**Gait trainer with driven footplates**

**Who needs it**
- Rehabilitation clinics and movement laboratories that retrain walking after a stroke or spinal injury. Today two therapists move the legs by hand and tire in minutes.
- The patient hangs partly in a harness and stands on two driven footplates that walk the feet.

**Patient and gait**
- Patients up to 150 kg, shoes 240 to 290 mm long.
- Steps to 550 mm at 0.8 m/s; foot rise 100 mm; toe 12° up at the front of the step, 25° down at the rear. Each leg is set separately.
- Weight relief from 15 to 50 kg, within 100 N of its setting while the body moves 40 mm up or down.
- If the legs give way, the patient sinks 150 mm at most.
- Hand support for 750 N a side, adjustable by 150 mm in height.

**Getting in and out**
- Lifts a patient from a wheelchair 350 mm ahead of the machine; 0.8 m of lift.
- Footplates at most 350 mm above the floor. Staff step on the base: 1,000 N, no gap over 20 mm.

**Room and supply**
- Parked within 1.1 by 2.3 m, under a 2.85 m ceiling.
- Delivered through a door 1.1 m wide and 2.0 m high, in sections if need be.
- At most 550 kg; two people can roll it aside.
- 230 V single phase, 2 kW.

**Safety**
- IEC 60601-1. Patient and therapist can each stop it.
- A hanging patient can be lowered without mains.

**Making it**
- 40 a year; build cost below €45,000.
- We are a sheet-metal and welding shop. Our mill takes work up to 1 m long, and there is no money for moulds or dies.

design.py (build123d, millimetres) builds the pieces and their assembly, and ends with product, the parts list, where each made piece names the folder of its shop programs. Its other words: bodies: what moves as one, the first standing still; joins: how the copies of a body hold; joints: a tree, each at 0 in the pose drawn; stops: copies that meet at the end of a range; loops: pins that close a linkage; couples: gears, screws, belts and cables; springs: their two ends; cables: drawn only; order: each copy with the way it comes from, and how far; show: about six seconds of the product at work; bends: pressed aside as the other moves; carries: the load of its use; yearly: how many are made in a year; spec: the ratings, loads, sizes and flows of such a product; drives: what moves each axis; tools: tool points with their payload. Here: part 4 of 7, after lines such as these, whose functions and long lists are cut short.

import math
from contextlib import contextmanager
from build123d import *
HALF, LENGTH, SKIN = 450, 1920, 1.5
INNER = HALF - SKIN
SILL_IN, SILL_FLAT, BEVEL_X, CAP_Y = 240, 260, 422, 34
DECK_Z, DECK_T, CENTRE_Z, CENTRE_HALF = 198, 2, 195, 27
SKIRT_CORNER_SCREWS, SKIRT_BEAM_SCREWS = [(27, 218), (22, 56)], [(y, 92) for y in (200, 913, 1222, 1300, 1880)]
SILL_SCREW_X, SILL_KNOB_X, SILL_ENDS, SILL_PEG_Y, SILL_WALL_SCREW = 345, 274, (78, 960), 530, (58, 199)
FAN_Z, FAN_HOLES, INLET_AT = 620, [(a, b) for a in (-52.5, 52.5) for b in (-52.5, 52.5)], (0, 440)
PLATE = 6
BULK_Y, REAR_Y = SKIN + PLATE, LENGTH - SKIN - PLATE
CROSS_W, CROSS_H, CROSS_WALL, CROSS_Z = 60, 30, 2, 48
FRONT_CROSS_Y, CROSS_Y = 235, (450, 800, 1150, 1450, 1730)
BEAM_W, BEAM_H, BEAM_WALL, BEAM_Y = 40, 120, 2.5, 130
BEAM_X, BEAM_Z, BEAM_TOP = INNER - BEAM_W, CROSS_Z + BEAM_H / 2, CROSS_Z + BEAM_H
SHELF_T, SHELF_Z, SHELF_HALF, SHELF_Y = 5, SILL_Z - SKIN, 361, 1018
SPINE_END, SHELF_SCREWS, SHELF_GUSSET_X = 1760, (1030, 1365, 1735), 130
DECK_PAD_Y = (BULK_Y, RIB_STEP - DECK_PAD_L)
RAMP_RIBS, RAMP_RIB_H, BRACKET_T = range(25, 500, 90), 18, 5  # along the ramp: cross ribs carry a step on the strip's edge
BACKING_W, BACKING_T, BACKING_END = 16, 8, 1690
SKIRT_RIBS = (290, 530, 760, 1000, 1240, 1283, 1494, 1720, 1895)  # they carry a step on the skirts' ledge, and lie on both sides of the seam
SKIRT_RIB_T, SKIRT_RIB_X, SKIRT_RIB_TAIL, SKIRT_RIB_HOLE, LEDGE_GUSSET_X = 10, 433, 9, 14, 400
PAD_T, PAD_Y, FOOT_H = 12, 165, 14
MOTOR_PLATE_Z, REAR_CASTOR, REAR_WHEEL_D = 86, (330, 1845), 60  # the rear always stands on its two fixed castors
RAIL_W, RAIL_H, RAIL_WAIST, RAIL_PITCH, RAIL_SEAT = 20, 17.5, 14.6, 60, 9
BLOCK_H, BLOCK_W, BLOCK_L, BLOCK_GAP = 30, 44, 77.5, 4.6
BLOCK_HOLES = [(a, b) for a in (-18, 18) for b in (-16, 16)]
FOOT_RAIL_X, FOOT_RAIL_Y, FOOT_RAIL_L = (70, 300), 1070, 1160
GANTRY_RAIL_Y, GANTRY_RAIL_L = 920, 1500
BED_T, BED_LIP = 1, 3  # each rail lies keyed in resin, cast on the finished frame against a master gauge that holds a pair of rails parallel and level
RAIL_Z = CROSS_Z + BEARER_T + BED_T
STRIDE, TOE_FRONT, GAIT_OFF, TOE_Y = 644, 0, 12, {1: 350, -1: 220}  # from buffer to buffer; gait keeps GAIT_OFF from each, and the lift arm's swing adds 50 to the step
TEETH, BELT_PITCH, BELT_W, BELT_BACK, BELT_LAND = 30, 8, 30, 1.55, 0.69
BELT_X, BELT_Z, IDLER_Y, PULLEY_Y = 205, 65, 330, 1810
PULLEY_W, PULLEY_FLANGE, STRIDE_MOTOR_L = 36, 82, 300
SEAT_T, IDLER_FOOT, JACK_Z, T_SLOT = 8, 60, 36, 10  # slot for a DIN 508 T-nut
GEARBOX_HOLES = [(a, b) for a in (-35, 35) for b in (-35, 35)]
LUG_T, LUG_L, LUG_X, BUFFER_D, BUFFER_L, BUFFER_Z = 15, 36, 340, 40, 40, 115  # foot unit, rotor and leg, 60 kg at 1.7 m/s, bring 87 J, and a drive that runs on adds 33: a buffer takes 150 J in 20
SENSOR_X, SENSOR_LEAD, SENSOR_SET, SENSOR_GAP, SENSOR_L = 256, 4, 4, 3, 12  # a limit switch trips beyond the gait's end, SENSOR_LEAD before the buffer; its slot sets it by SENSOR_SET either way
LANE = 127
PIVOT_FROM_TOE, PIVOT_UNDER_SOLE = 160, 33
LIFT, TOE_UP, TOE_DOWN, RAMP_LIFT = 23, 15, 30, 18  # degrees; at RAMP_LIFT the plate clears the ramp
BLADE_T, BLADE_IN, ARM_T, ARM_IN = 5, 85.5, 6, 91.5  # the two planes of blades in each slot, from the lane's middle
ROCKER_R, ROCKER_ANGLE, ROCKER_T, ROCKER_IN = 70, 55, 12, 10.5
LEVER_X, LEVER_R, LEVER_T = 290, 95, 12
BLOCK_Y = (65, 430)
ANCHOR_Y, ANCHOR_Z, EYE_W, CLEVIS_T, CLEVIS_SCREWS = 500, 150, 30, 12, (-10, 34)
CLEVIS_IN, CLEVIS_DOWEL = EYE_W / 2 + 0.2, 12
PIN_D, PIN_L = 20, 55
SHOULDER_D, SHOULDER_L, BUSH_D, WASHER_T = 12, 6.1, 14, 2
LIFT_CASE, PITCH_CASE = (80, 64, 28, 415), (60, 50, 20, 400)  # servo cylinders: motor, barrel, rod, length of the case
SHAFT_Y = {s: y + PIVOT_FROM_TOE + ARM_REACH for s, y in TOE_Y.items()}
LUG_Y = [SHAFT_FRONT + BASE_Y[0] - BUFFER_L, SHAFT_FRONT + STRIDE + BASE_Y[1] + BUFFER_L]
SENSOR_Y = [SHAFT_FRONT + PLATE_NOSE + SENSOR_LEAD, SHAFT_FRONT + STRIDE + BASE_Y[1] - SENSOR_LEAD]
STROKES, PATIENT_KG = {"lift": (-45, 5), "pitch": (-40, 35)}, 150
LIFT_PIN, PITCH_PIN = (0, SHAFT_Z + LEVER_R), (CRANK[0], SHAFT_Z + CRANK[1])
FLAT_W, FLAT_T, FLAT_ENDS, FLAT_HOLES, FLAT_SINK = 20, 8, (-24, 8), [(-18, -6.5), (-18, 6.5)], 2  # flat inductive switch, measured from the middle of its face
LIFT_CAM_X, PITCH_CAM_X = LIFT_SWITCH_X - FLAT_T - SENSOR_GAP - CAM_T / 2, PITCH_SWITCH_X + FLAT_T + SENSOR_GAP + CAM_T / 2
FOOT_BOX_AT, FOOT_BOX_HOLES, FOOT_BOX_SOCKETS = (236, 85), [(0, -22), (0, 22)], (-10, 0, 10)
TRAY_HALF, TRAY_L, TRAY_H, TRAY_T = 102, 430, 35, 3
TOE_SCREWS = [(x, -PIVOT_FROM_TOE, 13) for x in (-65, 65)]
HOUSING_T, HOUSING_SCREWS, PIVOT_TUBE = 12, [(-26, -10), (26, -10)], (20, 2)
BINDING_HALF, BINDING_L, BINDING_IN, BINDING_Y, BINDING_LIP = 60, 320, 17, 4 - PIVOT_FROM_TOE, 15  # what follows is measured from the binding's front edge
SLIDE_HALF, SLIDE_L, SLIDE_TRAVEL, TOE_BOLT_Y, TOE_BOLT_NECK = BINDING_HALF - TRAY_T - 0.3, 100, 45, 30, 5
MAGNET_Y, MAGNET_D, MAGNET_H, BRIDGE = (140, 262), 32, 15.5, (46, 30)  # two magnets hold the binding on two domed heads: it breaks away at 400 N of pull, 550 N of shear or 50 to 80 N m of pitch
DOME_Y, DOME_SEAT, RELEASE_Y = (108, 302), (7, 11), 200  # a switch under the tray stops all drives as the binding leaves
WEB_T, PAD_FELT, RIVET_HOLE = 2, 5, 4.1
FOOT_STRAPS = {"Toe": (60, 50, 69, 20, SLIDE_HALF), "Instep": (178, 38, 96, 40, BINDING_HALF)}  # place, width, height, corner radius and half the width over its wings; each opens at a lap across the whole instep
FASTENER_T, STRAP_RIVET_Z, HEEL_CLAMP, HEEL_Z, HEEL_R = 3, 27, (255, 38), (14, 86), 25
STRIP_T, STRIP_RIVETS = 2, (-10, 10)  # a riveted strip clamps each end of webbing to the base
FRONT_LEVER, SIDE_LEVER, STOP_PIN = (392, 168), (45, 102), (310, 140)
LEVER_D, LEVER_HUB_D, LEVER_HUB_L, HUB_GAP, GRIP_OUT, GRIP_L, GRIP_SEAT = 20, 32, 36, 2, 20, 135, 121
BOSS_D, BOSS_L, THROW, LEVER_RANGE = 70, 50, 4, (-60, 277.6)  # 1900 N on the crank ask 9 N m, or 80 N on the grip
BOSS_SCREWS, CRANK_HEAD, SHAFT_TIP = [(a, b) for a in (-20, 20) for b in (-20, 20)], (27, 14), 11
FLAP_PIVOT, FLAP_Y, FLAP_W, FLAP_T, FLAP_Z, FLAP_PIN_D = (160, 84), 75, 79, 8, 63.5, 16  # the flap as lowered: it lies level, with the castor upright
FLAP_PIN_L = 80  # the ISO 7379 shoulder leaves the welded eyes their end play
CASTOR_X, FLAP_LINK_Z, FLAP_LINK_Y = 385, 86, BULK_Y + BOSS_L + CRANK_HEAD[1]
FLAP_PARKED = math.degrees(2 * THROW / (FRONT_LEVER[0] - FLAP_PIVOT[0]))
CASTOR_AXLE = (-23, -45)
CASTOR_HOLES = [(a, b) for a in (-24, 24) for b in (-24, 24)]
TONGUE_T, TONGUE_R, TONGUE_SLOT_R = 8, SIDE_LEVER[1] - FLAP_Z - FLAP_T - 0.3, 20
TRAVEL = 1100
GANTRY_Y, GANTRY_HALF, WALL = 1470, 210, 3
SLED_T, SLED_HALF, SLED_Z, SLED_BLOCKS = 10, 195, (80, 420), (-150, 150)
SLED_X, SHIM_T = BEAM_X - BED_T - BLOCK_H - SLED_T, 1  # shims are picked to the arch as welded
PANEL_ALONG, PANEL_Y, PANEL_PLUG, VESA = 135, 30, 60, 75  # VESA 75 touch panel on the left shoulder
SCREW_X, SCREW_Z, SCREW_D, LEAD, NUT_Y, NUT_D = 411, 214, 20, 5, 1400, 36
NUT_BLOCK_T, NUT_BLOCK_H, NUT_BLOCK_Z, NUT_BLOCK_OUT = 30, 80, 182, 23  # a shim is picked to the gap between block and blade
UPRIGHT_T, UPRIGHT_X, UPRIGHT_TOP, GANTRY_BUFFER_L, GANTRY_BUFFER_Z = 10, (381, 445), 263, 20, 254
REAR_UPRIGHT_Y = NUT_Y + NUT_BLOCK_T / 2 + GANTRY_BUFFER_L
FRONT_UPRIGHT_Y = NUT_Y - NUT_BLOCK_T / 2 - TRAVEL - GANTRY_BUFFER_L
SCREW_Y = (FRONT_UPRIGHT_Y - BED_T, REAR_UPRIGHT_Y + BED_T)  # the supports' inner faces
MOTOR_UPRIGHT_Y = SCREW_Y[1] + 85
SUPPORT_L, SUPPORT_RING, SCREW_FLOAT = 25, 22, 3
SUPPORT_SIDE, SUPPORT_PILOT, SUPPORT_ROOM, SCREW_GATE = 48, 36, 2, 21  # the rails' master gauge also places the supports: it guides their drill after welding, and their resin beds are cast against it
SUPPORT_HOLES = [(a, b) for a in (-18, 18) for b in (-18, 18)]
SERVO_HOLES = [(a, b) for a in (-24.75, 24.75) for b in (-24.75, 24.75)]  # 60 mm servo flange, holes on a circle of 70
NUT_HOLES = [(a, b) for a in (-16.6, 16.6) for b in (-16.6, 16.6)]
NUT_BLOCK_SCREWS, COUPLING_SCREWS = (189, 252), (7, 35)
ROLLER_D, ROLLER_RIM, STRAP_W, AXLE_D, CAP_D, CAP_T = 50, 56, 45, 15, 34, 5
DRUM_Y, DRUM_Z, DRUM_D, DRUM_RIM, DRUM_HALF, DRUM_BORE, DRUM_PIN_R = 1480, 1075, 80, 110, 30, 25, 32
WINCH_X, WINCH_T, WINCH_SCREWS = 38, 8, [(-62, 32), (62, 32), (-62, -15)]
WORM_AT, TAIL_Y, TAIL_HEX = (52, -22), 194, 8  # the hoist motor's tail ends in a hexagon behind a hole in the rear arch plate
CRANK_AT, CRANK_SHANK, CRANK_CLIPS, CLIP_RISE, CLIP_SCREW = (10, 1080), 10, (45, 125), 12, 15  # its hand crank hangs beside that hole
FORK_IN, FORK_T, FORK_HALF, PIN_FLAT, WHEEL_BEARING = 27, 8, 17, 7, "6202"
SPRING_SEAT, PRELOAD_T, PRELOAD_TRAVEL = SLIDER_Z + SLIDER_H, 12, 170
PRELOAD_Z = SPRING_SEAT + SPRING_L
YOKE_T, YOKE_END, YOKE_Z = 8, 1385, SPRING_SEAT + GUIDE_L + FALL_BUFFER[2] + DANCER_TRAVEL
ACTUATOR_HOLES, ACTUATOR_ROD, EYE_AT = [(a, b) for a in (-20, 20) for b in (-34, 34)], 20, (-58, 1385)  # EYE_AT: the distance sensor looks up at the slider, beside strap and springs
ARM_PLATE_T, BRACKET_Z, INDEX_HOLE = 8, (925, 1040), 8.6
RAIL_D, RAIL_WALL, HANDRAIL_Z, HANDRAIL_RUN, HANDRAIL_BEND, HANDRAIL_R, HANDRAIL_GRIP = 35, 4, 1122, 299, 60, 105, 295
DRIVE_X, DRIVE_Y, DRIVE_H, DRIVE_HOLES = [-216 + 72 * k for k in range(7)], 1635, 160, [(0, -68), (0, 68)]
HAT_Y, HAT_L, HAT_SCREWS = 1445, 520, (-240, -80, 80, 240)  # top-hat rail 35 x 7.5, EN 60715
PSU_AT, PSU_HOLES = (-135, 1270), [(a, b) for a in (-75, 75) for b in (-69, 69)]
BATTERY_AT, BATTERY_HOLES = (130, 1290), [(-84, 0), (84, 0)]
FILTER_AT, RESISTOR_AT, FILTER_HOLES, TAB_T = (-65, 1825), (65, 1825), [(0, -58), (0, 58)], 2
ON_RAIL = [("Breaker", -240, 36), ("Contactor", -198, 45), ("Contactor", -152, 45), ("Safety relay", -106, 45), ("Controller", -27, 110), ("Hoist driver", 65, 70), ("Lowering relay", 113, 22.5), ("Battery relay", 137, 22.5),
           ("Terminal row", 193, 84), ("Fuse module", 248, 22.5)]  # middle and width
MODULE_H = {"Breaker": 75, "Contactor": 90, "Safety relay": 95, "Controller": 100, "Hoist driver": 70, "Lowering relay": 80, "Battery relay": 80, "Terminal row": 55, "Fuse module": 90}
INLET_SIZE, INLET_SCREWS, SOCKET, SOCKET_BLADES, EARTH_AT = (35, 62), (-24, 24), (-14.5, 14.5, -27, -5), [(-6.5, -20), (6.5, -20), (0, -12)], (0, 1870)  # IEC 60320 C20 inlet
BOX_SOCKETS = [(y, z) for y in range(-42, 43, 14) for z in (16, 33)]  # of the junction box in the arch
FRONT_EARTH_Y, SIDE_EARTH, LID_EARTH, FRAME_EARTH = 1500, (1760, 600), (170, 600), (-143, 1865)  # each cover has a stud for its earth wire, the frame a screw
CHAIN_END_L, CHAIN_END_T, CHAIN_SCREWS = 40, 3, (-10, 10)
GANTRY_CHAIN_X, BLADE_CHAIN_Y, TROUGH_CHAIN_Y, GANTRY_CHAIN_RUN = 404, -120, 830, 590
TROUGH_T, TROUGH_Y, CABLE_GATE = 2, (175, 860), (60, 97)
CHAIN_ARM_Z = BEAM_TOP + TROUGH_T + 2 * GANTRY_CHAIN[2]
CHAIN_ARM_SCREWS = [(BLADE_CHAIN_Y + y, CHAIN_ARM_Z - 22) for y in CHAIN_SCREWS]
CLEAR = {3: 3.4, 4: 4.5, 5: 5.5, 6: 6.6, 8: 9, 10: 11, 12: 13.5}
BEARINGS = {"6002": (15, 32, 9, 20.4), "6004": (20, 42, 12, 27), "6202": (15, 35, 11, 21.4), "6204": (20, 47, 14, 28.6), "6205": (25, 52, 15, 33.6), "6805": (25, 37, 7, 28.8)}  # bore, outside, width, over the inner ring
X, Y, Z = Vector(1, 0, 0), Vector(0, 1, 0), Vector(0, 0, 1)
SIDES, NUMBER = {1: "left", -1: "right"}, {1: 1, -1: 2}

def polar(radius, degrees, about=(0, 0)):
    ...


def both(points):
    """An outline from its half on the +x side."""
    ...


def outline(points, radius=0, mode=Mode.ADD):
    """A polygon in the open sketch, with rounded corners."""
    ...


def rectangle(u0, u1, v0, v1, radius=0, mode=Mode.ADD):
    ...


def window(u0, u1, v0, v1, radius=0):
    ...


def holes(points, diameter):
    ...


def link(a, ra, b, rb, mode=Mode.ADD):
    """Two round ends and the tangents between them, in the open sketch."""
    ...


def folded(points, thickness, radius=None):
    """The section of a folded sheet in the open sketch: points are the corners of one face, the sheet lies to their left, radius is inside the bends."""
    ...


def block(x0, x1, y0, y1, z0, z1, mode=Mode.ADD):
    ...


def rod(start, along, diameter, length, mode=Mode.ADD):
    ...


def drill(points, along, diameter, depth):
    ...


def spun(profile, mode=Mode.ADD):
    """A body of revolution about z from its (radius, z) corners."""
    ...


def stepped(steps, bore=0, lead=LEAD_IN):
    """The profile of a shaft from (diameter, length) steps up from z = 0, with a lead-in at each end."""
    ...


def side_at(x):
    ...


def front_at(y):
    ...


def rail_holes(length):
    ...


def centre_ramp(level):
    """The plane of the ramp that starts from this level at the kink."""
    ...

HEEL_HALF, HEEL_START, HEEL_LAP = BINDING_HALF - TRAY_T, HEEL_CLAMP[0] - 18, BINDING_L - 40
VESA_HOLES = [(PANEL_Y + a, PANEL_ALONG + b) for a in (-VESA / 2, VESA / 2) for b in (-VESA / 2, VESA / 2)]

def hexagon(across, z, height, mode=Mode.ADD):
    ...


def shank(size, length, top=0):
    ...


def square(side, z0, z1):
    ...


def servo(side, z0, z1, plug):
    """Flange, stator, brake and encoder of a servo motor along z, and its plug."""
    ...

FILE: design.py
def make_cylinder_case(side, barrel, rod_d, length):
    """Its z runs from the rear eye toward the rod, its x along the pins."""
    with BuildPart() as case:
        rod((-EYE_W / 2, 0, 0), X, 36, EYE_W)
        block(-EYE_W / 2, EYE_W / 2, -18, 18, 0, 36)
        rod((0, 0, 36), Z, side - 8, 22)
        square(side, 58, 92)
        square(side - 3, 92, 2.9 * side)
        square(side, 2.9 * side, 2.9 * side + 12)
        rod((0, 0, 2.9 * side + 12), Z, side - 4, 45)
        square(barrel, 2.9 * side + 57, length)
        rod((0, 0, 75), Y, 21, side / 2 + 10)
        rod((-EYE_W, 0, 0), X, PIN_D + 0.04, 2 * EYE_W, Mode.SUBTRACT)
        rod((0, 0, length), -Z, rod_d + 0.1, 100, Mode.SUBTRACT)
    return case.part


def make_lift_rod():
    reach, half = math.dist(LIFT_PIN, (ANCHOR_Y, ANCHOR_Z)), CLEVIS_IN + CLEVIS_T
    with BuildPart() as ram:
        rod((0, 0, LIFT_CASE[3] - 45), Z, LIFT_CASE[2], reach - LIFT_CASE[3] + 1)
        block(-half, half, -19, 19, reach - 44, reach)
        rod((-half, 0, reach), X, 38, 2 * half)
        block(-LEVER_T / 2 - 0.2, LEVER_T / 2 + 0.2, -20, 20, reach - 34, reach + 20, Mode.SUBTRACT)
        rod((-half, 0, reach), X, PIN_D, 2 * half, Mode.SUBTRACT)
    return ram.part


def make_pitch_rod():
    reach = math.dist(PITCH_PIN, (ANCHOR_Y, ANCHOR_Z))
    with BuildPart() as ram:
        rod((0, 0, PITCH_CASE[3] - 55), Z, PITCH_CASE[2], reach - PITCH_CASE[3] + 25)
        rod((0, 0, reach - 30), Z, 16, 20)
        rod((0.3 - ROCKER_IN, 0, reach), X, 32, 2 * ROCKER_IN - 0.6)
        rod((-ROCKER_IN, 0, reach), X, PIN_D + 0.08, 2 * ROCKER_IN, Mode.SUBTRACT)
    return ram.part


def make_ball_screw():
    """Its z runs rearward from the front support's inner face. A nut clamps its rear journal; the front one floats."""
    length = SCREW_Y[1] - SCREW_Y[0]
    with BuildPart() as screw:
        spun([(r, z - SUPPORT_L) for r, z in stepped([(15, SUPPORT_L + SCREW_FLOAT), (SCREW_D, length - SCREW_FLOAT), (15, 35), (12, 20)])])
        block(-5, 5, -7, -5, length + 37, length + 55, Mode.SUBTRACT)
    return screw.part


def make_ball_nut():
    with BuildPart() as nut:
        with BuildSketch():
            Circle(29)
            Rectangle(44, 58, mode=Mode.INTERSECT)
            holes(NUT_HOLES, CLEAR[5])
        extrude(amount=10)
        rod((0, 0, 0), -Z, NUT_D - 0.02, 41)
        rod((0, 0, 10), -Z, SCREW_D + 0.1, 51, Mode.SUBTRACT)
    return nut.part


def make_screw_support(bore):
    with BuildPart() as support:
        with BuildSketch():
            RectangleRounded(SUPPORT_SIDE, SUPPORT_SIDE, 5)
            holes(SUPPORT_HOLES, CLEAR[5])
        extrude(amount=SUPPORT_L - UPRIGHT_T - 0.1)
        rod((0, 0, 0), -Z, SUPPORT_PILOT, UPRIGHT_T - 0.1)
        rod((0, 0, 15), -Z, bore, 30, Mode.SUBTRACT)
    return support.part


def make_support_bed():
    """Takes up what the welded upright is off its place and out of square; its z runs out from the upright's face."""
    with BuildPart() as bed:
        with BuildSketch():
            RectangleRounded(SUPPORT_SIDE + 2, SUPPORT_SIDE + 2, 6)
            holes(SUPPORT_HOLES, CLEAR[5])
        extrude(amount=BED_T)
        rod((0, 0, 0), -Z, SUPPORT_PILOT + 2 * SUPPORT_ROOM, UPRIGHT_T - BED_T)
        rod((0, 0, BED_T), -Z, SUPPORT_PILOT, UPRIGHT_T, Mode.SUBTRACT)
        block(0, SUPPORT_SIDE, -SCREW_GATE / 2, SCREW_GATE / 2, -UPRIGHT_T, BED_T, Mode.SUBTRACT)
    return bed.part


def make_coupling():
    with BuildPart() as coupling:
        spun([(6, 0), (17, 0), (17, 13), (15, 13), (15, 29), (17, 29), (17, 42), (7, 42), (7, 22), (6, 22)])
        drill([(0, 0, z) for z in COUPLING_SCREWS], -Y, 5, 17)
    return coupling.part


def make_gantry_motor():
    with BuildPart() as motor:
        rod((0, 0, -3), Z, 50, 3)
        servo(60, 0, 160, Y)
        rod((0, 0, -3), Z, 14.1, 33.2, Mode.SUBTRACT)
        drill([(a, b, 0) for a, b in SERVO_HOLES], Z, CLEAR[5], 12)
        drill([(a, b, 7) for a, b in SERVO_HOLES], Z, 11, 160)
    return motor.part


def make_gantry_shaft():
    with BuildPart() as shaft:
        spun([*shank(14, 60, 30), (0, 30)])
        block(-5, 5, -8, -6, -30, -12, Mode.SUBTRACT)
    return shaft.part


def make_hoist_motor():
    """The origin lies on the output's axis, in the mounting face."""
    x, z = WORM_AT
    with BuildPart() as motor:
        with BuildSketch(Plane.YZ):
            rectangle(-75, 75, -30, 42, 8)
            holes(WINCH_SCREWS, CLEAR[8])
        extrude(amount=8)
        with BuildSketch(side_at(8)):
            rectangle(-50, 50, -55, 42, 14)
        extrude(amount=82)
        rod((x, 50, z), Y, 76, 105)
        rod((x, 155, z), Y, 66, 27)
        with BuildSketch(front_at(TAIL_Y)):
            with Locations(WORM_AT):
                RegularPolygon(TAIL_HEX / 2, 6, major_radius=False)
        extrude(amount=12, dir=-Y)
        rod((0, 0, 0), X, DRUM_BORE + 0.1, 40.2, Mode.SUBTRACT)
        rod((0, 0, 0), X, 31, 1, Mode.SUBTRACT)
    return motor.part


def make_hoist_shaft():
    with BuildPart() as shaft:
        rod((40, 0, 0), -X, DRUM_BORE, 40 + 2 * (WINCH_X + WINCH_T))
        with BuildSketch(Plane((-WINCH_X - WINCH_T, 0, DRUM_BORE / 2 - 4))):  # DIN 6885 keyseat, 8 wide
            SlotOverall(50, 8)
        extrude(amount=7, mode=Mode.SUBTRACT)
    return shaft.part


def make_drum_key():
    with BuildPart() as key:
        with BuildSketch():
            SlotOverall(50, 8)
        extrude(amount=7)
    return key.part


def make_preload_actuator():
    """Its z runs up from the flange."""
    with BuildPart() as case:
        with BuildSketch():
            RectangleRounded(56, 84, 6)
            holes(ACTUATOR_HOLES, CLEAR[6])
        extrude(amount=8)
        rod((0, 0, 0), Z, 40, 250)
        block(-24, 70, -26, 26, 250, 294)
        rod((46, 0, 250), -Z, 48, 125)
        rod((0, 0, 0), Z, ACTUATOR_ROD + 0.1, 245, Mode.SUBTRACT)
    return case.part


def make_preload_rod():
    with BuildPart() as ram:
        rod((0, 0, 0), Z, ACTUATOR_ROD, YOKE_Z + YOKE_T + 240 - PRELOAD_Z - PRELOAD_T)
        rod((0, 0, 0), Z, 8, 18, Mode.SUBTRACT)
    return ram.part


def make_hand_crank():
    """Its shank lies along x, with the socket at the origin."""
    with BuildPart() as crank:
        rod((0, 0, 0), X, 14, 20)
        rod((20, 0, 0), X, CRANK_SHANK, 130)
        block(144, 150, -56, 0, -CRANK_SHANK / 2, CRANK_SHANK / 2)
        rod((150, -50, 0), X, 18, 70)
        add(Solid.extrude(Face(Wire.make_polygon([(0, *polar(TAIL_HEX / math.sqrt(3) + 0.1, 60 * k)) for k in range(6)])), X * 12), mode=Mode.SUBTRACT)
    return crank.part


def make_crank_clip():
    with BuildPart() as clip:
        with BuildSketch(Plane.YZ):
            rectangle(-5, 22, 0, 3)
            rectangle(-5, 5, 0, CLIP_RISE)
            with Locations((0, CLIP_RISE)):
                Circle(CRANK_SHANK / 2 + 1.5)
            holes([(0, CLIP_RISE)], CRANK_SHANK)
            window(0.5 - CRANK_SHANK / 2, CRANK_SHANK / 2 - 0.5, CLIP_RISE, 2 * CLIP_RISE)
        extrude(amount=6, both=True)
        drill([(0, CLIP_SCREW, 0)], Z, CLEAR[4], 3)
    return clip.part


# ================================================================ Bought electrics

def make_barrel_sensor(size, length, face):
    with BuildPart() as switch:
        spun([*shank(size, length), (size / 2, face), (0, face)])
        hexagon(size + 5, 0, 4)
    return switch.part


def make_flat_switch():
    """Its face looks along z, and its lead leaves toward -x."""
    with BuildPart() as switch:
        with BuildSketch():
            rectangle(*FLAT_ENDS, -FLAT_W / 2, FLAT_W / 2, 2)
            holes(FLAT_HOLES, CLEAR[3])
        extrude(amount=FLAT_T)
        drill([(u, v, FLAT_T) for u, v in FLAT_HOLES], -Z, 6, FLAT_SINK)
    return switch.part


def make_foot_junction():
    with BuildPart() as case:
        block(-16, 16, -15, 15, 0, 18)
        block(-8, 8, -28, 28, 0, TAB_T)
        drill([(x, y, 0) for x, y in FOOT_BOX_HOLES], Z, CLEAR[4], TAB_T)
        drill([(x, -15, 12) for x in FOOT_BOX_SOCKETS], Y, 8, 4)
        drill([(0, 15, 12)], -Y, 8, 4)
    return case.part


def make_hand_switch():
    with BuildPart() as switch:
        rod((0, -15, 0), Y, RAIL_D + 8, 30)
        block(-10, 10, -15, 15, -32, 0)
        rod((0, 0, 0), X, 14, RAIL_D / 2 + 8)
        rod((0, -15, 0), Y, RAIL_D, 30, Mode.SUBTRACT)
    return switch.part


def make_junction_box():
    with BuildPart() as case:
        block(-2, 0, -72, 72, 21, 43)
        block(-40, 0, -50, 50, 6, 43)
        drill([(0, y, z) for y, z in WINCH_SCREWS[:2]], -X, CLEAR[8], 2)
        drill([(-40, y, z) for y, z in BOX_SOCKETS], X, 9, 4)
    return case.part


def make_load_pin():
    with BuildPart() as pin:
        spun(stepped([(AXLE_D, 2 * (FORK_IN + FORK_T))]))
        for z in (1.5, 2 * FORK_IN + FORK_T + 1.5):  # flats that turn its gauges to the load
            block(PIN_FLAT, AXLE_D, -AXLE_D, AXLE_D, z, z + FORK_T - 3, Mode.SUBTRACT)
    return pin.part


def make_arm_sensor():
    with BuildPart() as sensor:
        spun([*shank(6, ARM_PLATE_T), (13, 0), (13, 16), (10, 20), (0, 20)])
    return sensor.part


def make_touch_panel():
    with BuildPart() as panel:
        with BuildSketch():
            RectangleRounded(240, 170, 10)
        extrude(amount=24)
        chamfer(panel.faces().sort_by(Axis.Z)[-1].edges(), 2)
        block(-106, 106, -70, 70, 23, 24, Mode.SUBTRACT)
        drill([(a - PANEL_Y, b - PANEL_ALONG, 0) for a, b in VESA_HOLES], Z, 4, 8)
    return panel.part


def make_stop_button():
    with BuildPart() as button:
        spun([*shank(22, 20), (15, 0), (15, 10), (10, 10), (10, 18), (20, 18), (20, 26), (14, 32), (0, 33)])
    return button.part


def make_lowering_button():
    with BuildPart() as button:
        spun([*shank(22, 20), (15, 0), (15, 10), (12, 10), (12, 8), (0, 8)])
    return button.part


def make_key_switch():
    with BuildPart() as switch:
        spun([*shank(22, 20), (15, 0), (15, 8), (13, 12), (0, 12)])
        with BuildSketch(Plane.XZ):
            rectangle(-11, 11, 10, 36, 6)
            holes([(0, 29)], 5)
        extrude(amount=1.2, both=True)
    return switch.part


def make_contact_block():
    with BuildPart() as contacts:
        block(-15, 15, -15, 15, 0, 46)
        rod((0, 0, 0), Z, 22, 19, Mode.SUBTRACT)
        drill([(x, y, 46) for x in (-8, 8) for y in (-8, 8)], -Z, 5, 4)
    return contacts.part


def tabbed(width, depth, height, screws):
    """A case with a tab for each of its screws, and a row of terminals on top."""
    block(-width / 2, width / 2, -depth / 2, depth / 2, 0, height)
    for x, y in screws:
        block(x - 10, x + 10, y - 10, y + 10, 0, TAB_T)
    drill([(x, y, 0) for x, y in screws], Z, CLEAR[4], TAB_T)
    block(-16, 16, -depth / 2 + 4, -depth / 2 + 16, height, height + 10)
    drill([(x, -depth / 2 + 10, height + 10) for x in (-10, 0, 10)], -Z, 5, 5)


def make_servo_drive():
    with BuildPart() as drive:
        tabbed(60, 120, DRIVE_H, DRIVE_HOLES)
        block(-16, 16, 40, 56, DRIVE_H, DRIVE_H + 10)
        for y in (-20, 0, 20):  # bus in, bus out, safe torque off
            block(-8, 8, y - 7, y + 7, DRIVE_H - 8, DRIVE_H, Mode.SUBTRACT)
        for z in range(20, DRIVE_H - 10, 16):
            block(20, 30, -60, 60, z, z + 10, Mode.SUBTRACT)
    return drive.part


def make_power_supply():
    with BuildPart() as supply:
        tabbed(225, 124, 41, PSU_HOLES)
        rod((-70, 0, 41), -Z, 60, 2, Mode.SUBTRACT)
        for x in range(20, 100, 12):
            block(x, x + 5, -45, 45, 39, 41, Mode.SUBTRACT)
    return supply.part


def make_battery():
    with BuildPart() as battery:
        tabbed(151, 98, 95, BATTERY_HOLES)
    return battery.part


def make_mains_filter():
    with BuildPart() as case:
        tabbed(56, 100, 45, FILTER_HOLES)
    return case.part


def make_braking_resistor():
    with BuildPart() as resistor:
        tabbed(60, 100, 30, FILTER_HOLES)
        for x in (-22, -10, 2, 14):
            block(x, x + 8, -30, 50, 26, 30, Mode.SUBTRACT)
    return resistor.part


def make_hat_rail():
    with BuildPart() as rail:
        with BuildSketch(Plane.YZ):
            folded([(-17.5, 6.5), (-13.5, 6.5), (-13.5, 0), (13.5, 0), (13.5, 6.5), (17.5, 6.5)], 1, 0.8)
        extrude(amount=HAT_L / 2, both=True)
        drill([(x, 0, 0) for x in HAT_SCREWS], Z, CLEAR[4], 1)
    return rail.part


def module_terminals(name):
    width, pitch = next(width for module, _, width in ON_RAIL if module == name), {"Terminal row": 5.2, "Safety relay": 7.5, "Fuse module": 7.5}.get(name, 11)
    count = int(width // pitch)
    return [(k - (count - 1) / 2) * pitch for k in range(count)]


def make_rail_module(name):
    """A case that clips on a top-hat rail, with screw terminals on both steps."""
    width, height, places = next(width for module, _, width in ON_RAIL if module == name), MODULE_H[name], module_terminals(name)
    with BuildPart() as module:
        with BuildSketch(Plane.YZ):
            outline(both([(15, 7.5), (17.5, 7.5), (17.5, 6.5), (16.9, 6.5), (16.9, 5.5), (18.5, 3), (45, 3), (45, height - 18), (24, height - 18), (24, height)]))
        extrude(amount=width / 2, both=True)
        drill([(x, y, height - 18) for x in places for y in (-35, 35)], -Z, 0.6 * (places[1] - places[0]), 4)
    return module.part


def make_earth_lug():
    with BuildPart() as lug:
        with BuildSketch():
            link((0, 0), 5, (0, 14), 2.5)
            holes([(0, 0)], 5.3)
        extrude(amount=1)
        rod((0, 9, 2.5), Y, 4.6, 9)
    return lug.part


def make_earth_stud():
    with BuildPart() as pin:
        spun([(0, 0), (2.5, 0), (2.5, 9.4), (1.9, 10), (0, 10)])
    return pin.part


def make_earth_nut():
    with BuildPart() as nut:
        hexagon(8, 0, 5)
        rod((0, 0, 0), Z, 11.8, 1)
        rod((0, 0, 0), Z, 5, 5, Mode.SUBTRACT)
    return nut.part


def make_fan():
    with BuildPart() as fan:
        with BuildSketch():
            RectangleRounded(120, 120, 6)
            holes([(0, 0)], 115)
            holes(FAN_HOLES, 4)
        extrude(amount=25)
        with BuildSketch():
            Rectangle(118, 5)
            Rectangle(5, 118)
        extrude(amount=3)
        rod((0, 0, 0), Z, 42, 24)
        for k in range(7):
            add(Solid.make_box(38, 24, 1.5).moved(Rot(0, 0, 360 / 7 * k) * Pos(17, -9, 6) * Rot(40, 0, 0)))
    return fan.part


def make_mains_inlet():
    width, height = INLET_SIZE
    with BuildPart() as inlet:
        with BuildSketch():
            RectangleRounded(width + 23, height + 8, 4)
            holes([(x, 0) for x in INLET_SCREWS], CLEAR[3])
        extrude(amount=3)
        Box(width - 1, height - 1, 28, align=(Align.CENTER, Align.CENTER, Align.MAX))
        block(*SOCKET, -16, 3, Mode.SUBTRACT)
        for x, y in SOCKET_BLADES:
            block(x - 2.5, x + 2.5, y - 1, y + 1, -16, -2)
        block(-11, 11, 6, 26, 3, 7)
    return inlet.part


def make_cord_plug():
    x0, x1, y0, y1 = SOCKET
    with BuildPart() as plug:
        with BuildSketch(Plane.XY.offset(3)):
            rectangle(x0 - 2, x1 + 2, y0 - 2, y1 + 2, 4)
        extrude(amount=32)
        rod((0, (y0 + y1) / 2, 35), Z, 14, 18)
        block(*SOCKET, -15.5, 3)
        for x, y in SOCKET_BLADES:
            block(x - 2.6, x + 2.6, y - 1.1, y + 1.1, -16, -1, Mode.SUBTRACT)
    return plug.part

# ================================================================ Assembly: every copy with its place, its body and its step

PLACES, BODIES, JOINS, ORDER = {}, {"frame": []}, [], []
JOINTS, STOPS, LOOPS, COUPLES, DRIVES, SPRINGS, TOOLS = [], [], [], [], [], [], []
open_steps, open_body = [ORDER], ["frame"]


def xyz(vector):
    return [round(value, 4) + 0 for value in Vector(vector)]


def at(point, up=Z, along=None):
    return Location(Plane(Vector(point), x_dir=along, z_dir=up))


def turned(s):
    return Rot(0, 0, 0 if s > 0 else 180)


def flipped(s):
    return Rot(0, 0 if s > 0 else 180, 0)


def copy(name, place, body=None):
    PLACES.setdefault(name, []).append(place)
    label = f"{name}-{len(PLACES[name])}"
    BODIES.setdefault(body or open_body[-1], []).append(label)
    return label


def step(labels, way=Z, travel=100, **how):
    open_steps[-1].append({"put": labels, **(how or {"from": xyz(way), "travel": travel})})
    return labels


def put_all(name, places, way=Z, travel=100, body=None, **how):
    return step([copy(name, place, body) for place in places], way, travel, **how)


def put(name, place, way=Z, travel=100, body=None, **how):
    return put_all(name, [place], way, travel, body, **how)[0]


def screws(kind, size, length, points, out, body=None, **how):
    """Every screw but those of the covers is set with medium threadlocker. The unloaded ones of mast doors and foot guards have three or four threads, in 3 mm sheet."""
    return put_all(f"{kind} screw M{size}x{length}", [at(p, out) for p in points], out, length + 2, body, **how)


def path(*moves):
    return {"path": [xyz(move) for move in moves]}


def join(how, piece, *others):
    JOINS.extend([piece, other, how] for other in others)


def pressed(name, place, into, way, travel, body=None):
    label = put(name, place, way, travel, body)
    join("press", label, into)
    return label


def clamp_webbing(point, out, along, base, web):
    place = at(point, out, along)
    strip = put("Clamp strip", place, out, 15)
    for label in put_all("Rivet", [place * Pos(k, 0, STRIP_T) for k in STRIP_RIVETS], out, 12):
        join("stake", label, strip, web, base)


def rivet_nuts(points, out, into):
    for nut in put_all("Rivet nut", [at(p, out) for p in points], out, 14):
        join("stake", nut, into)


def grommets(name, points, out, into):
    for grommet in put_all(name, [at(p, out) for p in points], out, 15):
        join("snap", grommet, into)


def chain_end(name, point, out):
    put(name, at(point, out, X), out, 40)
    screws("Button", 5, 8, [Vector(point) + Y * y + out * CHAIN_END_T for y in CHAIN_SCREWS], out)


def earth_stud(point, inward, down, cover):
    """A stud pressed flush into a cover; its seat is masked from the coat, and the nut's teeth lock the lug."""
    place = at(point, inward, down.cross(inward))
    join("press", cover, put("Earth stud", place, -inward, 15))
    put("Earth lug", place * Pos(0, 0, SKIN), inward, 15)
    put("Earth nut", place * Pos(0, 0, SKIN + 1), inward, 15)


def bearing(code, place, way, inner_body, outer_body, travel=30):
    return step([copy(f"Bearing {code} inner ring", place, inner_body), copy(f"Bearing {code} outer ring", place, outer_body)], way, travel)


def joint(name, kind, on, point, axis, span=None, moves=None, **more):
    JOINTS.append({"name": name, "type": kind, "on": on, "moves": moves or name, "at": xyz(point), "axis": xyz(axis), **({"range": list(span)} if span else {}), **more})


def stop(name, value, *between):
    STOPS.append({"joint": name, "at": value, "between": list(between)})


def drive(name, by, rated, peak, speed):
    DRIVES.append({"joint": name, "by": list(by), "rated": rated, "peak": peak, "speed": speed, "brake": True})


@contextmanager
def group(name, way=Z, travel=100, **how):
    open_steps.append([])
    yield
    steps = open_steps.pop()
    open_steps[-1].append({"group": name, "steps": steps})
    step([f"@{name}"], way, travel, **how)


@contextmanager
def moving(body):
    open_body.append(body)
    yield
    open_body.pop()


def weld_frame():
    tube_z = CROSS_Z - CROSS_H / 2
    tubes = put_all("Cross tube", [Pos(0, y, tube_z) for y in CROSS_Y])
    first = put("Front cross tube", Pos(0, FRONT_CROSS_Y, tube_z))
    beams = []
    for s, side in SIDES.items():
        with group(f"{side} main beam", Z, 150):
            beams.append(put("Main beam", Pos(s * (BEAM_X + BEAM_W / 2), 0, BEAM_Z) * flipped(s)))
            join("weld", beams[-1], put("Backing bar", Pos(s * (BEAM_X + BEAM_WALL + BACKING_T / 2), 0, BEAM_Z), -Y, BACKING_END))
            join("weld", beams[-1], *put_all("Skirt rib", [Pos(0, y, 0) * turned(s) for y in SKIRT_RIBS], travel=130))
    bearers = put_all("Rail bearer", [Pos(s * x, 0, CROSS_Z) for s in SIDES for x in FOOT_RAIL_X], travel=150)
    spine = put("Spine", Pos(), travel=150)
    for member in (*beams, spine):
        join("weld", member, first, *tubes)
    for bearer in bearers:
        join("weld", bearer, *tubes)
    front, rear = put("Front bulkhead", Pos(0, SKIN, 0), -Y), put("Rear bulkhead", Pos(0, REAR_Y, 0), Y)
    motor_plate = put("Motor plate", Pos(0, 0, MOTOR_PLATE_Z), -Z)
    join("weld", rear, *beams, motor_plate)
    join("weld", motor_plate, *beams)
    join("weld", spine, front, motor_plate)
    for s, beam in zip(SIDES, beams):
        corner = put("Corner plate", Pos(s * (INNER - PLATE / 2) - PLATE / 2, 0, 0), X * s)
        join("weld", corner, front, beam)
        rib = put("Deck rib", Pos(s * LANE, 0, 0), travel=250)
        join("weld", rib, front, first, *put_all("Deck pad", [Pos(s * LANE, y, DECK_Z - DECK_T) for y in DECK_PAD_Y]))
        join("weld", rib, put("Ramp seat", Location(centre_ramp(DECK_Z - DECK_T)) * Pos(s * LANE, 0, -RAMP_RIB_H)))
        join("weld", front, *put_all("Sill gusset", [Pos(s * x, 0, 0) for x in (SILL_KNOB_X, LEDGE_GUSSET_X)]), put("Sill bracket", Pos(s * SILL_SCREW_X, 0, 0)), put("Sill lug", Pos(s * (SILL_IN + SKIN + PLATE / 2), 0, 0)))
        join("weld", rear, put("Sill bracket", Pos(s * SILL_SCREW_X, LENGTH, 0) * turned(-1), travel=150))
        join("weld", rear, put("Sill gusset", Pos(s * SHELF_GUSSET_X, REAR_Y + BULK_Y, -SHELF_T) * turned(-1)))
        join("weld", put("Idler seat", Pos(s * BELT_X, 0, CROSS_Z - CROSS_H), -Z), first, tubes[0])
        join("weld", put("Buffer lug", Pos(s * LUG_X, 0, 0), travel=250), first, tubes[0])
        join("weld", put("Rear buffer lug", Pos(s * LUG_X, 0, 0), travel=250), tubes[-1], motor_plate)
        join("weld", put("Lift cam", Pos(s * LIFT_CAM_X, 0, 0), travel=250), *tubes[1:3])
        join("weld", put("Pitch cam", Pos(s * PITCH_CAM_X, 0, 0), travel=250), tubes[2])
        join("weld", bearers[2 * NUMBER[s] - 1], *put_all("Switch lug", [Pos(s * SENSOR_X, y, CROSS_Z) * turned(s) for y in SENSOR_Y], -Z))
        join("weld", beam, put("Foot pad", Pos(s * (BEAM_X + BEAM_W / 2), PAD_Y, CROSS_Z - PAD_T), -Z))
        join("weld", motor_plate, put("Castor pad", Pos(s * REAR_CASTOR[0], REAR_CASTOR[1], MOTOR_PLATE_Z - PAD_T), -Z))
        join("weld", front, put("Flap boss", at((s * FLAP_PIVOT[0], SKIN, FLAP_PIVOT[1]), Y), Y, 40))
        join("weld", front, put("Stop pin", at((s * STOP_PIN[0], BULK_Y, STOP_PIN[1]), -Y), -Y, 20))
        join("weld", corner, put("Lock pin", at((s * INNER, *polar(TONGUE_SLOT_R, 180, SIDE_LEVER)), X * -s), X * s, 20))
    for name, y in (("Screw upright", FRONT_UPRIGHT_Y - UPRIGHT_T / 2), ("Screw upright", REAR_UPRIGHT_Y + UPRIGHT_T / 2), ("Motor upright", MOTOR_UPRIGHT_Y + UPRIGHT_T / 2)):
        join("weld", beams[1], put(name, Pos(-SCREW_X, y, SCREW_Z) * turned(-1), travel=150))
    for k, y in enumerate((FRONT_UPRIGHT_Y - UPRIGHT_T, REAR_UPRIGHT_Y)):
        join("weld", put("Upright gusset", Pos(-UPRIGHT_X[1], y, BEAM_TOP), travel=150), beams[1], f"Screw upright-{k + 1}")
    with group("chain trough", **path(-X * 45, Z * 150)):
        trough = put("Chain trough", Pos(GANTRY_CHAIN_X, 0, BEAM_TOP))
        join("press", trough, *put_all("Clinch nut M5", [at((GANTRY_CHAIN_X, TROUGH_CHAIN_Y + y, BEAM_TOP), -Z) for y in CHAIN_SCREWS], -Z, 10))
    join("weld", beams[0], trough)
    put_all("Levelling foot", [Pos(s * (BEAM_X + BEAM_W / 2), PAD_Y, 0) for s in SIDES], -Z, 50)
    for s, beam in zip(SIDES, beams):
        rivet_nuts([(s * INNER, y, z) for y, z in SKIRT_BEAM_SCREWS], X * s, beam)
    put("Earth lug", Pos(*FRAME_EARTH, MOTOR_PLATE_Z + PLATE) * turned(-1), travel=20)  # on a masked spot
    screws("Button", 5, 8, [(*FRAME_EARTH, MOTOR_PLATE_Z + PLATE + 1)], Z)


def castor(name, place, on):
    wheel = place * Pos(CASTOR_AXLE[0], 0, CASTOR_AXLE[1])
    up = place.z_axis.direction
    step([copy("Castor plate", place, on), copy("Castor fork", place, name), copy("Castor wheel", wheel, f"{name} wheel")], -up, 80)
    screws("Button", 6, 10, [(place * Pos(a, b, -2)).position for a, b in CASTOR_HOLES], -up, on)
    joint(name, "hinge", on, place.position, up)
    joint(f"{name} wheel", "hinge", name, wheel.position, place.y_axis.direction)


def fit_rear_castor(s):
    name, (x, y), z = f"{SIDES[s]} rear wheel", REAR_CASTOR, MOTOR_PLATE_Z - PAD_T
    step([copy("Fixed castor", Pos(s * x, y, z)), copy("Fixed castor wheel", Pos(s * x, y, REAR_WHEEL_D / 2) * Rot(0, 0, 90), name)], -Z, 80)
    screws("Button", 6, 10, [(s * x + a, y + b, z - 2) for a, b in CASTOR_HOLES], -Z)
    joint(name, "hinge", "frame", (s * x, y, REAR_WHEEL_D / 2), X)

def fit_corner(s):
    """The castor flap with its crank; the handle follows the covers."""
    side, x = SIDES[s], s * FRONT_LEVER[0]
    lever, flap, bar = (f"{side} {name}" for name in ("castor lever", "flap", "flap link"))
    pivot, root = Vector(s * FLAP_PIVOT[0], FLAP_Y, FLAP_PIVOT[1]), Vector(x, BULK_Y, FRONT_LEVER[1])
    parked = Pos(pivot) * Rot(0, -s * FLAP_PARKED, 0) * Pos(-pivot)
    low, high = (parked * Pos(x, FLAP_LINK_Y, FLAP_LINK_Z)).position, Vector(x, FLAP_LINK_Y, FRONT_LEVER[1] + THROW)
    with group(lever, **path(Y * 45, -Z * 250)):
        boss = put("Lever boss", at(root, Y, X))
        rings = [bearing("6004", at(end, -out), out, lever, "frame") for end, out in ((root, -Y), (root + Y * BOSS_L, Y))]
        join("press", boss, *[outer for _, outer in rings])
        join("press", put("Crank shaft", at((x, -HUB_GAP - GRIP_OUT - SHAFT_TIP, FRONT_LEVER[1]), Y, Z), Y, 100, lever), *[inner for inner, _ in rings])
    screws("Countersunk", 6, 20, [root + Vector(a, -PLATE, b) for a, b in BOSS_SCREWS], -Y)
    with group(flap, -Z, 130), moving(flap):
        plate = put("Castor flap", parked * Pos(0, FLAP_Y, 0) * turned(s))
        join("weld", plate, *put_all("Flap eye", [parked * Pos(pivot + Y * way * (FLAP_W - FLAP_T) / 2) for way in (1, -1)]))
        join("weld", plate, put("Flap lug", parked * Pos(x, FLAP_LINK_Y - FLAP_T / 2, FLAP_LINK_Z)))
        castor(f"{side} front castor", parked * Pos(s * CASTOR_X, FLAP_Y, FLAP_Z) * Rot(0, 0, -90), flap)
    put("Flap bolt", at(pivot - Y * (FLAP_PIN_L / 2 + 0.1), Y), Y, 110)
    with group(bar, **path(Y * 25, Z * 250)), moving(bar):
        blade = put("Flap link", at(low + Y, high - low, Y.cross(high - low)))
        join("press", blade, *put_all("Link bush", [at(end, Y) for end in (low, high)], -Y, 10))
    for end, body in ((low, flap), (high, lever)):
        put("Link screw", at(end, Y), body=body, **path(Y * 35, Z * 250))
    joint(flap, "hinge", "frame", pivot, Y * s)
    joint(bar, "hinge", lever, high + Y * 3, Y)
    LOOPS.append({"between": [bar, flap], "at": xyz(low + Y * 3), "axis": [0, 1, 0]})


def fit_lock(s):
    """It comes from below and passes out through the skirt; with its handle off it is pushed in, and the skirt lifts off its ribs."""
    lock, tongue_x = f"{SIDES[s]} lock lever", INNER - PLATE - 0.1 - TONGUE_T
    with group(lock, **path(X * -s * 120, Y * 120, -Z * 150)), moving(lock):
        shaft = put("Lock shaft", at((s * tongue_x, *SIDE_LEVER), X * s, Y))
        tongue = put("Lock tongue", Pos(s * (tongue_x + TONGUE_T / 2) - TONGUE_T / 2, *SIDE_LEVER), X * -s, 20)
        join("weld", shaft, tongue)
    for end in (0, 90):
        stop(lock, end, tongue, f"Lock pin-{NUMBER[s]}")


def handle(body, root, out, along):
    """The grip's screw passes through the hub into the shaft, and keys and holds both."""
    ring = put("Friction ring", at(root + out * (HUB_GAP / 2), out), out, 50)
    hub = put("Lever hub", at(root + out * HUB_GAP, out, along), out, 50, body)
    centre = root + out * (HUB_GAP + GRIP_OUT)
    grip = put("Grip", at(centre, along, out), along, 25, body)
    screws("Cap", 10, 130, [centre + along * GRIP_SEAT], along, body)
    return ring, hub, grip


def fit_handles(s):
    side = SIDES[s]
    lever, lock = f"{side} castor lever", f"{side} lock lever"
    front, flank = Vector(s * FRONT_LEVER[0], 0, FRONT_LEVER[1]), Vector(s * HALF, *SIDE_LEVER)
    ring, hub, grip = handle(lever, front, -Y, -Z)
    joint(lever, "hinge", "frame", front + Y * 15, Y * -s, LEVER_RANGE, holds_by=[ring, hub])  # at 180 the base stands 6 off its front feet, and the lock tongue holds it there
    for end in LEVER_RANGE:
        stop(lever, end, grip, f"Stop pin-{NUMBER[s]}")
    ring, hub, grip = handle(lock, flank, X * s, Y)
    joint(lock, "hinge", "frame", flank - X * s * 4, X, (0, 90), holds_by=[ring, hub], after={lever: 180})


def fit_rail(name, length, screw, place, seat, block_ys, body, end):
    """Its blocks are slid on over the front end (-1) or the rear end (1)."""
    out, middle = place.z_axis.direction, place.position.Y
    join("glue", put(f"{name} bed", place, in_place="poured"), seat)
    put(name, place, **path(out * 29, Z * 250))
    screws("Cap", 5, screw, [(place * Pos(0, y, RAIL_SEAT)).position for y in rail_holes(length)], out, **path(out * 40, Z * 250))
    for y in sorted(block_ys, reverse=end < 0):
        put("Rail block", place * Pos(0, y - middle, 0), body=body, **path(Y * (middle - y + end * (length / 2 + BLOCK_L / 2 + 1)), Z * 100))


def fit_gantry_drive():
    for s in SIDES:
        fit_rail("Gantry rail", GANTRY_RAIL_L, 20, at((s * (BEAM_X - BED_T), GANTRY_RAIL_Y, BEAM_Z), X * -s, Z * s), f"Main beam-{NUMBER[s]}", [GANTRY_Y + y for y in SLED_BLOCKS], "gantry", -1)
    axis = lambda y, out=Y: at((-SCREW_X, y, SCREW_Z), out, X)
    around = lambda y, pattern: [(-SCREW_X + a, y, SCREW_Z + b) for a, b in pattern]
    under_ribs = lambda move: path(move, X * 110, Z * 200)
    buffers = [put("Gantry buffer", at((-SCREW_X, y, GANTRY_BUFFER_Z), out), out, 12) for y, out in ((FRONT_UPRIGHT_Y, Y), (REAR_UPRIGHT_Y, -Y))]
    front, rear = SCREW_Y
    for k, (y, out) in enumerate(((FRONT_UPRIGHT_Y, -Y), (REAR_UPRIGHT_Y, Y))):
        join("glue", put("Support bed", axis(y + out.Y * UPRIGHT_T, out), in_place="poured"), f"Screw upright-{k + 1}")
    with group("ball screw", **path(X * 100, Z * 150)), moving("gantry"):
        holder = put("Nut block", Pos(-SCREW_X, NUT_Y, SCREW_Z) * turned(-1))
        nut = put("Ball nut", axis(NUT_Y + NUT_BLOCK_T / 2), Y, 50)
        screws("Cap", 5, 25, around(NUT_Y + NUT_BLOCK_T / 2 + 10, NUT_HOLES), Y)
        screw = put("Ball screw", axis(front), Y, 1260, "gantry screw")
    put("Screw support", axis(front - UPRIGHT_T, -Y), -Y, 58)
    step([copy("Fixed support", axis(rear + UPRIGHT_T)), copy("Fixed support rings", axis(rear), "gantry screw")], **under_ribs(Y * 58))
    for y, out in ((front, -Y), (rear, Y)):
        screws("Cap", 5, 25, around(y + out.Y * (SUPPORT_L - 0.1), SUPPORT_HOLES), out, **under_ribs(out * 27))
    put("Lock nut", axis(rear + SUPPORT_L), body="gantry screw", **under_ribs(Y * 35))
    put("Coupling", axis(rear + 37), Y, 70, "gantry screw")
    face = MOTOR_UPRIGHT_Y + UPRIGHT_T
    motor, shaft = step([copy("Gantry motor", axis(face) * Rot(0, 0, 180)), copy("Gantry motor shaft", axis(face), "gantry screw")], **under_ribs(Y * 40))
    screws("Cap", 5, 16, around(face + 7, SERVO_HOLES), Y, **path(Y * 170, -X * 100))
    screws("Set", 5, 10, [(-SCREW_X, rear + 37 + y, SCREW_Z + flat + 10) for y, flat in zip(COUPLING_SCREWS, (5, 6))], Z, "gantry screw", **path(Z * 60))
    with moving("gantry"):
        for s in SIDES:
            put("Post blade", Pos(s * (SLED_X + SLED_T / 2), GANTRY_Y, 0), travel=250)
            screws("Cap", 5, 16, [(s * SLED_X, GANTRY_Y + y + a, BEAM_Z + b) for y in SLED_BLOCKS for a, b in BLOCK_HOLES], X * -s)
        put("Nut shim", Pos(-SLED_X - SLED_T - SHIM_T / 2, NUT_Y, 0), travel=250)
        screws("Button", 8, 20, [(-SLED_X, NUT_Y, z) for z in NUT_BLOCK_SCREWS], X)
        with group("chain arm", X, 100):
            angle = put("Chain arm", Pos(0, GANTRY_Y, 0))
            join("press", angle, *put_all("Clinch nut M5", [at((GANTRY_CHAIN_X, GANTRY_Y + BLADE_CHAIN_Y + y, CHAIN_ARM_Z - WALL), -Z) for y in CHAIN_SCREWS], -Z, 10))
        screws("Button", 5, 10, [(SLED_X + SLED_T + WALL, GANTRY_Y + y, z) for y, z in CHAIN_ARM_SCREWS], X)
        chain_end("Gantry chain end", (GANTRY_CHAIN_X, GANTRY_Y + BLADE_CHAIN_Y, CHAIN_ARM_Z), Z)
    chain_end("Gantry chain end", (GANTRY_CHAIN_X, TROUGH_CHAIN_Y, BEAM_TOP + TROUGH_T), Z)
    joint("gantry", "slide", "frame", (BEAM_X - BED_T - RAIL_H / 2, GANTRY_Y, BEAM_Z), Y, (-TRAVEL, 0))
    joint("gantry screw", "hinge", "frame", (-SCREW_X, rear, SCREW_Z), Y)
    COUPLES.append({"follows": "gantry screw", "drive": "gantry", "ratio": -360 / LEAD, "between": [screw, nut], "unit": True})
    for end, buffer in zip((-TRAVEL, 0), buffers):
        stop("gantry", end, holder, buffer)
    drive("gantry", (motor, shaft), 1400, 4200, 100)  # 1.27 N m on a lead of 5


def fit_stride_drive(s):
    side, x, face = SIDES[s], s * BELT_X, MOTOR_PLATE_Z + PLATE
    stride, pulley, idler, ring = f"{side} stride", f"{side} pulley", f"{side} idler", BEARINGS["6204"][2]
    buffers = [put("Stride buffer", at((s * LUG_X, y, BUFFER_Z), out), out, 12) for y, out in zip(LUG_Y, (Y, -Y))]
    put_all("Limit switch", [Pos(s * SENSOR_X, y, CROSS_Z) for y in SENSOR_Y], travel=35)
    put_all("Switch nut", [at((s * SENSOR_X, y, CROSS_Z - PLATE), -Z) for y in SENSOR_Y], -Z, 15)
    for k, rail_x in enumerate(FOOT_RAIL_X):
        fit_rail("Foot rail", FOOT_RAIL_L, 16, Pos(s * rail_x, FOOT_RAIL_Y, RAIL_Z), f"Rail bearer-{2 * NUMBER[s] - 1 + k}", [SHAFT_Y[s] + y for y in BLOCK_Y], f"{side} carriage", 1)
    motor = step([copy("Stride motor", Pos(x, PULLEY_Y, face)), copy("Stride motor shaft", Pos(x, PULLEY_Y, face), pulley)], Z, 250)
    screws("Button", 6, 16, [(x + a, PULLEY_Y + b, MOTOR_PLATE_Z) for a, b in GEARBOX_HOLES], -Z)
    with moving(pulley):
        wheel = put("Drive pulley", Pos(x, PULLEY_Y, BELT_Z), -Z, 70)
        put("End washer", at((x, PULLEY_Y, BELT_Z - PULLEY_W / 2), -Z), -Z, 40)
        screws("Button", 6, 12, [(x, PULLEY_Y, BELT_Z - PULLEY_W / 2 - WASHER_T)], -Z)
    axle = put("Idler axle", Pos(x, IDLER_Y, CROSS_Z - CROSS_H + SEAT_T), travel=200)
    put("T nut", Pos(x, IDLER_Y, CROSS_Z - CROSS_H), -Z, 20)
    put("Axle cap", at((x, FRONT_CROSS_Y - CROSS_W / 2, JACK_Z), -Y), -Y, 20)  # spreads the jack screw's pull over the tube's whole height
    screws("Cap", 8, 110, [(x, FRONT_CROSS_Y - CROSS_W / 2 - CAP_T, JACK_Z)], -Y)
    with group(idler, **path(Z * 50, -Y * 20, Z * 200)):
        free = put("Idler pulley", Pos(x, IDLER_Y, BELT_Z), body=idler)
        for z in (BELT_Z, BELT_Z - ring):
            inner, outer = bearing("6204", Pos(x, IDLER_Y, z), -Z, "frame", idler)
            join("press", outer, free)
            join("press", inner, axle)
    put("Large washer", Pos(x, IDLER_Y, BELT_Z + ring), travel=20)
    screws("Cap", 8, 70, [(x, IDLER_Y, BELT_Z + ring + WASHER_T)], Z)
    belt = put("Belt", Pos(x, (IDLER_Y + PULLEY_Y) / 2, BELT_Z), in_place="threaded")
    span = (TOE_FRONT - TOE_Y[s], TOE_FRONT + STRIDE - TOE_Y[s])
    joint(stride, "slide", "frame", (s * FOOT_RAIL_X[1], SHAFT_Y[s] + BLOCK_Y[0], RAIL_Z + RAIL_H / 2), Y, span, f"{side} carriage", after={f"{side} lift": RAMP_LIFT, f"{side} pitch": TOE_DOWN})
    joint(pulley, "hinge", "frame", (x, PULLEY_Y, face), Z * s)
    joint(idler, "hinge", "frame", (x, IDLER_Y, BELT_Z), Z * s)
    COUPLES.append({"follows": pulley, "drive": stride, "ratio": 360 / (TEETH * BELT_PITCH), "between": [wheel, f"Clamp plate-{NUMBER[s]}"], "belt": belt})
    COUPLES.append({"follows": idler, "drive": pulley, "between": [free, wheel], "belt": belt})
    for end, buffer in zip(span, buffers):
        stop(stride, end, f"{side.capitalize()} outer cheek-1", buffer)
    drive(stride, motor, 560, 1650, 1700)  # 3.18 N m through 7:1 on the pulley


def cylinder(s, axis, x, pin):
    """Case and rod of a servo cylinder from its anchor to the pin that it drives."""
    side, y = SIDES[s], SHAFT_Y[s]
    anchor, eye = Vector(s * x, y + ANCHOR_Y, ANCHOR_Z), Vector(s * x, y + pin[0], pin[1])
    place, name = at(anchor, eye - anchor, X), f"{side} {axis}"
    joint(f"{name} cylinder", "hinge", f"{side} carriage", anchor, X)
    joint(f"{name} rod", "slide", f"{name} cylinder", (anchor + eye * 3) / 4, (eye - anchor).normalized(), STROKES[axis])
    LOOPS.append({"between": [f"{name} rod", f"{side} arm" if axis == "lift" else f"{side} rocker"], "at": xyz(eye), "axis": [1, 0, 0]})
    return [copy(f"{axis.capitalize()} cylinder", place, f"{name} cylinder"), copy(f"{axis.capitalize()} rod", place, f"{name} rod")]


def cylinder_pin(centre, out, body):
    half = CLEVIS_IN + CLEVIS_T
    put("Cylinder pin", at(centre + out * (half + 3), -out), out, 60, body)
    put("End washer", at(centre + out * (half - PIN_L), -out), -out, 10, body)
    screws("Button", 6, 12, [centre + out * (half - PIN_L - WASHER_T)], -out, body)


def guard_switch(shaft, finger, out):
    """On a finger's face, which lies at this point of the lift shaft's axis."""
    way = Vector(0, *polar(1, finger[1]))
    place = at(shaft + way * finger[0], out, way)
    put("Flat switch", place, out, 20)
    screws("Button", 3, 10, [(place * Pos(u, v, FLAT_T - FLAT_SINK)).position for u, v in FLAT_HOLES], out)


def foot_strap(s, name, origin, channel):
    y, _, height, _, wings = FOOT_STRAPS[name]
    place = Pos(origin + Y * y) * turned(s)
    with group(f"{SIDES[s]} {name.lower()} tongue", Z, 120):
        tongue = put(f"{name} tongue", place)
        if name == "Instep":
            join("sew", tongue, put("Instep pad", place, -Z))
    fastener, strap = put(f"{name} fastener", place), put(f"{name} strap", place, travel=120)
    join("sew", fastener, tongue, strap)  # the loop tape to the tongue, the hook tape to the strap
    if name == "Instep":
        join("sew", strap, put("Pull patch", place * Pos(0, 0, height + FASTENER_T + WEB_T)))
    clamp_webbing(origin + Vector(s * (wings - TRAY_T - WEB_T), y, STRAP_RIVET_Z), X * -s, Y, channel, tongue)
    clamp_webbing(origin + Vector(-s * (wings + WEB_T), y, STRAP_RIVET_Z), X * -s, Y, channel, strap)


def build_binding(s, pivot, magnets):
    side, origin = SIDES[s], pivot + Vector(-s * BINDING_IN, BINDING_Y, PIVOT_UNDER_SOLE)
    toe, clamp = f"{side} toe slide", origin + Y * TOE_BOLT_Y
    with group(f"{side} binding"):
        base = put("Binding base", Pos(origin))
        foot_strap(s, "Instep", origin, base)
        cup, fastener, strap = (put(f"Heel {name}", Pos(origin), Y, 120) for name in ("cup", "fastener", "strap"))
        join("sew", fastener, cup, strap)
        for out, web in ((X, cup), (-X, strap)):
            clamp_webbing(origin + out * (HEEL_HALF - WEB_T) + Vector(0, *HEEL_CLAMP), -out, Z, base, web)
        with moving(toe):
            with group(toe, -Y, 120):
                slide = put("Toe slide", Pos(origin + Z * TRAY_T))
                join("weld", put("Toe adjuster", Pos(origin + Z * 2 * TRAY_T)), slide, put("Toe roll", at(origin + Vector(-14, -10, 3 * TRAY_T + 0.2), X), -Y, 20))
                foot_strap(s, "Toe", origin + Z * TRAY_T, slide)
            bolt = put("Toe bolt", at(clamp, -Z, X), -Z, 20)
            put("Toe nut", Pos(clamp + Z * 3 * TRAY_T), travel=15)
    join("magnet", base, *magnets)
    joint(toe, "slide", f"{side} plate", clamp + Z * TRAY_T, Y, (0, SLIDE_TRAVEL), holds_by=[slide, base])
    for end in (0, SLIDE_TRAVEL):
        stop(toe, end, bolt, base)


def build_footplate(s, pivot):
    side, front, ways, magnets = SIDES[s], pivot + Vector(0, BINDING_Y, PIVOT_UNDER_SOLE), (X, -X), []
    tray = put("Tray", Pos(pivot))
    join("weld", tray, *[put(f"{SIDES[out.X].capitalize()} plate blade", Pos(pivot + out * (BLADE_IN + BLADE_T / 2)), -Z) for out in ways])
    join("weld", tray, *put_all("Magnet bridge", [Pos(front + Y * y) for y in MAGNET_Y], -Z))
    join("press", tray, *put_all("Clinch nut M5", [at(front + Vector(0, y, -TRAY_T), -Z) for y in DOME_Y], -Z, 10))
    with group(f"{side} pivot", -Z, 110):
        put("Pivot spacer", at(pivot - X * (BLADE_IN - BEARINGS["6002"][2]), X), body=f"{side} arm")
        for out in ways:
            with group(f"{side} pivot {SIDES[out.X]} bearing", out, 40):
                housing = put("Pivot housing", Pos(pivot + out * BLADE_IN) * turned(out.X))
                join("press", housing, bearing("6002", at(pivot + out * BLADE_IN, -out), out, f"{side} arm", f"{side} plate")[1])
    for out in ways:
        put("Pivot collar", at(pivot + out * BLADE_IN, out), out, 25, f"{side} arm")
        screws("Countersunk", 6, 16, [pivot + out * (BLADE_IN + BLADE_T) + Vector(0, y, z) for y, z in HOUSING_SCREWS], out)
    screws("Button", 3, 6, [pivot + Vector(p) for p in TOE_SCREWS], -Y)
    for y in MAGNET_Y:
        magnets.append(put("Pot magnet", Pos(front + Y * y), travel=20))
        screws("Button", 6, 10, [front + Vector(0, y, -MAGNET_H - TRAY_T)], -Z)
    screws("Button", 5, 8, [front + Y * y for y in DOME_Y], Z)
    release = Pos(front + Vector(0, RELEASE_Y, -TRAY_T - FLAT_T)) * Rot(0, 0, 90)
    put("Flat switch", release, -Z, 30)
    screws("Button", 3, 10, [(release * Pos(u, v, 0)).position for u, v in FLAT_HOLES], -Z)
    return tray, magnets
